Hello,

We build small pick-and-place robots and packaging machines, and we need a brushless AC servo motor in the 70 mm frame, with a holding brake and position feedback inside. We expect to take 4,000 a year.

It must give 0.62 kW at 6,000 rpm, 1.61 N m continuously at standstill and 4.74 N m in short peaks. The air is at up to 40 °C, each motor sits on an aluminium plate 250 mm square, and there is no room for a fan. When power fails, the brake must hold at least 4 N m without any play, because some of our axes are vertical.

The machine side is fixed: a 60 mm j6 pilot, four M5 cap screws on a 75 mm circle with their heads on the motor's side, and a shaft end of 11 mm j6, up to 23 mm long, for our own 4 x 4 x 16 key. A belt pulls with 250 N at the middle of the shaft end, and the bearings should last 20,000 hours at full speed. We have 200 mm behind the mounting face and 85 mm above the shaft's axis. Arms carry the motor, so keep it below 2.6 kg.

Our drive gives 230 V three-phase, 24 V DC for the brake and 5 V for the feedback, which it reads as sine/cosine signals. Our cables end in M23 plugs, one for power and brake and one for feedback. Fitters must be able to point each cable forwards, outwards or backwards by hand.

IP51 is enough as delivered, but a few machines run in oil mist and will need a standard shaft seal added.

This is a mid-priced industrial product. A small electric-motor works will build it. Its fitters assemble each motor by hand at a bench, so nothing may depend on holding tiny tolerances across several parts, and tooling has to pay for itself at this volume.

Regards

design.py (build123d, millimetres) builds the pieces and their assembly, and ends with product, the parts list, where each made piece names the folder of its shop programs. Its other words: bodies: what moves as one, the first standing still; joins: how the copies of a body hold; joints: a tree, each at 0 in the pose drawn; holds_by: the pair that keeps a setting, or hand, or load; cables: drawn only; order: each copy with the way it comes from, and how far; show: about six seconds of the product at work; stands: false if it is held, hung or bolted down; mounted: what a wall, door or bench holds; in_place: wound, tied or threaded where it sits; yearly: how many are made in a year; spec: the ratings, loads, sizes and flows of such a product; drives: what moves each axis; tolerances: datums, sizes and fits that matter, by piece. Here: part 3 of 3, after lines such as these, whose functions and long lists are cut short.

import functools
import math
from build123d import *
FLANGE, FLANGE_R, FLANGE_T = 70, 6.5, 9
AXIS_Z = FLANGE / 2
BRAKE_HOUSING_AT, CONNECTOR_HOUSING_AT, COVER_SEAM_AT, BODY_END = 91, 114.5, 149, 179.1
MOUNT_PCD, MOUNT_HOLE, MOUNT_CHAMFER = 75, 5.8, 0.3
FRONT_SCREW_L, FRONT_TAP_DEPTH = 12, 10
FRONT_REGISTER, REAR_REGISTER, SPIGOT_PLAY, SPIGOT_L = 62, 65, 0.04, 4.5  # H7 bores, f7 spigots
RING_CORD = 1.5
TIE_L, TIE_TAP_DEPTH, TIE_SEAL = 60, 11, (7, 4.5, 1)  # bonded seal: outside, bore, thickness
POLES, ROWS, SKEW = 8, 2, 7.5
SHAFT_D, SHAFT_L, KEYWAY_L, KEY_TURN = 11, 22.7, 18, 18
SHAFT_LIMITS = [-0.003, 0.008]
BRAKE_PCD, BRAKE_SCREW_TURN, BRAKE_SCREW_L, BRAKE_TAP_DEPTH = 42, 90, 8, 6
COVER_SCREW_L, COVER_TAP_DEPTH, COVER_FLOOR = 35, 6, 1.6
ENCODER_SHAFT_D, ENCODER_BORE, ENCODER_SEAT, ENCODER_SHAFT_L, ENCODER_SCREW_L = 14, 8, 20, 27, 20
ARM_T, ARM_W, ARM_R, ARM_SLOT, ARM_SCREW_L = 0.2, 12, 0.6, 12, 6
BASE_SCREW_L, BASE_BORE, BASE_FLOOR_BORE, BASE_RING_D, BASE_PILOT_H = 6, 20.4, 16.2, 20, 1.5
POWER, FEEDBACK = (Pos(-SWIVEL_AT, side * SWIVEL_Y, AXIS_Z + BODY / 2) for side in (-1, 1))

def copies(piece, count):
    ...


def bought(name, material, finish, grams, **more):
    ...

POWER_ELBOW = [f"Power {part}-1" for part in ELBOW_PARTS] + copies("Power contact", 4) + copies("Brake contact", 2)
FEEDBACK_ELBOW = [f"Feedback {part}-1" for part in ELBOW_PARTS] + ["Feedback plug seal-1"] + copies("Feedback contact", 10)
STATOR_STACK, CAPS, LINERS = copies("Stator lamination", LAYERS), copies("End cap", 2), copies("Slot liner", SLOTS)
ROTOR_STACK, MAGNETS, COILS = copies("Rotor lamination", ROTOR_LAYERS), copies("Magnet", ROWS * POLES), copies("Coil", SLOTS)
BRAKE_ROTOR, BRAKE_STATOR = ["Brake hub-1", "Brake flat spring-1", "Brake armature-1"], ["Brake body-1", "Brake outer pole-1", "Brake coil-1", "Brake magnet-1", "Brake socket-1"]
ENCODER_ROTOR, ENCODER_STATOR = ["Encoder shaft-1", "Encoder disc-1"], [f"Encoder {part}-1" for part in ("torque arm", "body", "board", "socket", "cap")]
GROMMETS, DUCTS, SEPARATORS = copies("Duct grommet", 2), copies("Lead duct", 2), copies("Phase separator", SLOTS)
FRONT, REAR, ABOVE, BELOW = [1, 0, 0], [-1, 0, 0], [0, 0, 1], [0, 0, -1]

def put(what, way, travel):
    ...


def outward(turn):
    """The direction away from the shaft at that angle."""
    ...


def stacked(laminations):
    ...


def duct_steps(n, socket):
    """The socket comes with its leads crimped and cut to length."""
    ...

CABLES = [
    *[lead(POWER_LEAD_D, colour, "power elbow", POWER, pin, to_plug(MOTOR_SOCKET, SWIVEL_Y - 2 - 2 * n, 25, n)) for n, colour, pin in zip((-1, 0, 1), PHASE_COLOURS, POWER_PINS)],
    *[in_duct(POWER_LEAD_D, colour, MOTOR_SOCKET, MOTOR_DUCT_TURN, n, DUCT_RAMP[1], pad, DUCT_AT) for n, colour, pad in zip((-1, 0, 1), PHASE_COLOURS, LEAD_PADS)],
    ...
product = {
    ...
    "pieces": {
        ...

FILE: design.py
        "Earth washer": bought("spring lock washer M3, DIN 7980, square section, 3.1 x 5.6 x 1", "zinc steel", "zinc steel", 0.102),
        "Flange O-ring": {"bought": f"ORING {FRONT_REGISTER - 2 * RING_CORD:g}x{RING_CORD}", "material": "rubber NBR"},
        "Housing O-ring": {"bought": f"ORING {REAR_REGISTER - 2 * RING_CORD:g}x{RING_CORD}", "material": "rubber NBR"},
        "Base O-ring": {"bought": f"ORING {BASE_RING_D}x{RING_CORD}", "material": "rubber NBR"},
        "Tie screw seal": bought("bonded seal M4, 4.5 x 7 x 1, nitrile", "zinc steel", "zinc steel", 0.14),
        "Front screw": {"bought": f"ISO4762 M4x{FRONT_SCREW_L}", "finish": "zinc steel"},
        "Tie screw": {"bought": f"ISO4762 M4x{TIE_L}", "finish": "zinc steel"},
        "Cover screw": {"bought": f"ISO7045 M3x{COVER_SCREW_L}", "finish": "blackened steel"},
        "Base screw": {"bought": f"ISO4762 M2.5x{BASE_SCREW_L}", "finish": "blackened steel"},
        "Brake screw": {"bought": f"ISO4762 M3x{BRAKE_SCREW_L}", "finish": "zinc steel"},
        "Encoder screw": {"bought": f"ISO4762 M4x{ENCODER_SCREW_L}", "finish": "zinc steel"},
        "Arm screw": {"bought": f"ISO4762 M3x{ARM_SCREW_L}", "finish": "zinc steel"},
        "Earth screw": {"bought": f"ISO4762 M3x{ARM_SCREW_L}", "finish": "zinc steel"},
    },
    "bodies": {
        "frame": ["Front flange-1"],
        "rotor": ["Shaft-1", *ROTOR_STACK, *MAGNETS, "Rotor wrap-1", *copies("Balancing plate", 2), "Front bearing inner-1", "Rear bearing inner-1", "Shaft circlip-1", "Rear circlip-1",
                  "Brake key-1", *BRAKE_ROTOR, *ENCODER_ROTOR, "Encoder screw-1"],
        "power elbow": POWER_ELBOW,
        "feedback elbow": FEEDBACK_ELBOW,
    },
    "joins": [
        *[[a, b, "glue"] for stack in (STATOR_STACK, ROTOR_STACK) for a, b in zip(stack, stack[1:])],  # the strip's bonding varnish, baked
        *[[piece, "Stator housing-1", "press"] for piece in STATOR_STACK],  # the housing is shrunk on
        *[[piece, coil, "tie"] for liner, coil in zip(LINERS, COILS) for piece in (liner, *CAPS)],
        *[[coil, "Connection ring-1", "solder"] for coil in COILS],
        *[["Potting-1", piece, "glue"] for piece in ("Stator housing-1", STATOR_STACK[-1], *COILS, *SEPARATORS, "Thermal switch-1", "Connection ring-1", *DUCTS)],
        *[[f"{name} socket-1", duct, "glue"] for name, duct in zip(("Motor", "Sensor"), DUCTS)],
        *[[piece, "Shaft-1", "press"] for piece in (*ROTOR_STACK, *copies("Balancing plate", 2), "Front bearing inner-1", "Rear bearing inner-1", "Brake hub-1")],
        *[["Rotor wrap-1", piece, "glue"] for piece in (*MAGNETS, *copies("Balancing plate", 2))],  # the magnets are also glued to the stack, between its ribs
        *[[piece, "Connector housing-1", "press"] for piece in GROMMETS],
        *[[f"{name} plug-1", f"{name} socket-1", "press"] for name in ("Motor", "Sensor", "Brake", "Encoder")],  # friction locks that pull apart by hand
        # Every screw but the earth screw also goes in with medium threadlocker
    ],
    "joints": [
        {"name": "shaft", "type": "hinge", "on": "frame", "moves": "rotor", "at": [0, 0, AXIS_Z], "axis": FRONT},
        {"name": "power swivel", "type": "hinge", "on": "frame", "moves": "power elbow", "at": list(POWER.position), "axis": [0, 0, -1], "range": [0, 180], "holds_by": ["Power friction sleeve-1", "Power knee-1"]},
        {"name": "feedback swivel", "type": "hinge", "on": "frame", "moves": "feedback elbow", "at": list(FEEDBACK.position), "axis": [0, 0, 1], "range": [0, 180], "holds_by": ["Feedback friction sleeve-1", "Feedback knee-1"]},
    ],
    # Rated is the stall torque; at 6000 rpm the motor gives 0.99 N m
    "drives": [{"joint": "shaft", "by": ["Coil-1", "Magnet-1"], "rated": 1.61, "peak": 4.74, "speed": 6000 * 6, "brake": True}],
    "cables": CABLES,
    "order": [
        # Until the rear bearing is on, the work stands by its shaft in the press nest, so that no press force goes through a bearing
        {"put": ["Shaft-1"]},
        put("Balancing plate-1", REAR, 130),
        {"group": "rotor stack", "steps": stacked(ROTOR_STACK)},
        put("@rotor stack", REAR, 130),
        put("Balancing plate-2", REAR, 80),
        *[put(magnet, outward(KEY_TURN + n // POLES * SKEW + n * 360 / POLES), 10) for n, magnet in enumerate(MAGNETS)],
        {"put": ["Rotor wrap-1"], "in_place": "wound"},
        {"group": "front end", "steps": [
            {"put": ["Front flange-1"]},
            put(["Front bearing outer-1", "Front bearing inner-1"], REAR, 25),
            put("Bearing shim-1", REAR, 15),
            put("Bore circlip-1", REAR, 15),
            put("Flange O-ring-1", REAR, 15)]},
        put("@front end", FRONT, 50),  # by the bearing's inner ring, with a sleeve through the seal bore
        put("Shaft circlip-1", FRONT, 35),
        {"group": "housed stator", "steps": [
            {"put": ["Stator housing-1"]},
            {"group": "stator", "steps": [
                *stacked(STATOR_STACK),
                put(CAPS[0], FRONT, 10),
                put(CAPS[1], REAR, 10),
                put(LINERS, REAR, 65),
                *[{"put": [coil], "in_place": "wound"} for coil in COILS],
                put("Thermal switch-1", REAR, 15),
                {"group": "connection ring", "steps": [{"put": ["Connection ring-1"]}, *duct_steps(0, "Motor socket-1"), *duct_steps(1, "Sensor socket-1")]},
                put("@connection ring", REAR, 20)]},
            put("@stator", REAR, 90),  # on a mandrel that clocks it to the flats of the hot housing
            put(SEPARATORS, FRONT, 85),
            {"put": ["Potting-1"], "in_place": "poured"}]},
        put("@housed stator", REAR, 150),  # on guides, against the magnets' pull
        put(copies("Front screw", 4), FRONT, 20),
        put("Brake key-1", outward(KEY_TURN), 10),
        put(BRAKE_ROTOR, REAR, 65),  # pressed home on the shaft's shoulder
        put(["Rear bearing outer-1", "Rear bearing inner-1"], REAR, 35),  # by its inner ring
        put("Rear circlip-1", REAR, 30),
        put("Housing O-ring-1", REAR, 60),
        put("Brake housing-1", REAR, 70),
        # The brake's shim is chosen now: the armature's depth below this housing's rear face, less the height of the poles over the connector housing's face, is the gap.
        {"group": "rear end", "steps": [
            {"put": ["Connector housing-1"]},
            put("Wave spring-1", FRONT, 20),
            put("Brake shim-1", FRONT, 15),
            put(BRAKE_STATOR, FRONT, 25),
            put(copies("Brake screw", 3), REAR, 45),
            put("Housing O-ring-2", FRONT, 25)]},
        put("@rear end", REAR, 60),  # it slides over bearing and ducts by hand, and comes off so to change shim or brake body
        put(copies("Tie screw seal", 4), REAR, 15),
        put(copies("Tie screw", 4), REAR, 75),
        put(GROMMETS, REAR, 40),  # stretched over the sockets
        put(copies("Base O-ring", 2), ABOVE, 10),
        put(["Power base-1", "Power friction sleeve-1"], ABOVE, 10),
        put(["Feedback base-1", "Feedback friction sleeve-1"], ABOVE, 10),
        put(copies("Base screw", 8), ABOVE, 25),
        put(POWER_ELBOW, ABOVE, 20),
        put(FEEDBACK_ELBOW, ABOVE, 50),
        put(["Earth lug-1", "Earth lug sleeve-1"], REAR, 30),
        put("Earth washer-1", REAR, 30),
        put("Earth screw-1", REAR, 30),
        put(["Motor plug-1", "Sensor plug-1", "Brake plug-1"], REAR, 35),
        put(ENCODER_STATOR + ENCODER_ROTOR, REAR, 25),
        put("Encoder screw-1", REAR, 40),
        put(copies("Arm screw", 2), REAR, 45),
        put("Encoder plug-1", ABOVE, 15),
        put("Cover gasket-1", REAR, 30),
        put("Rear cover-1", REAR, 35),
        put(copies("Cover screw", 4), REAR, 40),
    ],
    "show": [
        {"move": {"power swivel": 90, "feedback swivel": 90}, "seconds": 0.8},
        {"move": {"power swivel": 180, "feedback swivel": 180}, "seconds": 0.8},
        {"move": {"shaft": 720}, "seconds": 1.6},
        {"move": {"shaft": 630}, "seconds": 0.5},
        {"move": {"shaft": 0}, "seconds": 1.2},
        {"move": {"power swivel": 0, "feedback swivel": 0}, "seconds": 1.4},
    ],
    "tolerances": {"Shaft": {"features": [{"at": [-SHAFT_D / 2, 0, -SHAFT_L / 2], "size": SHAFT_LIMITS}]}},
    "stands": False,
    "mounted": ["Front flange-1"],
    "spec": {"size": [BODY_END + SHAFT_L + 2.4, FLANGE, 111.2], "grams": 2000, "volts": 230, "watts": 620, "ip": 51, "mates": [["Front flange-1", f"PCD {MOUNT_PCD}"], ["Shaft-1", "M4"]],
             "loads": [{"joint": "shaft", "newton_metres": 4.74}, {"on": "Shaft-1", "newtons": 250, "way": [0, 0, -1], "at": [SHAFT_L / 2, 0, AXIS_Z]}]},
}
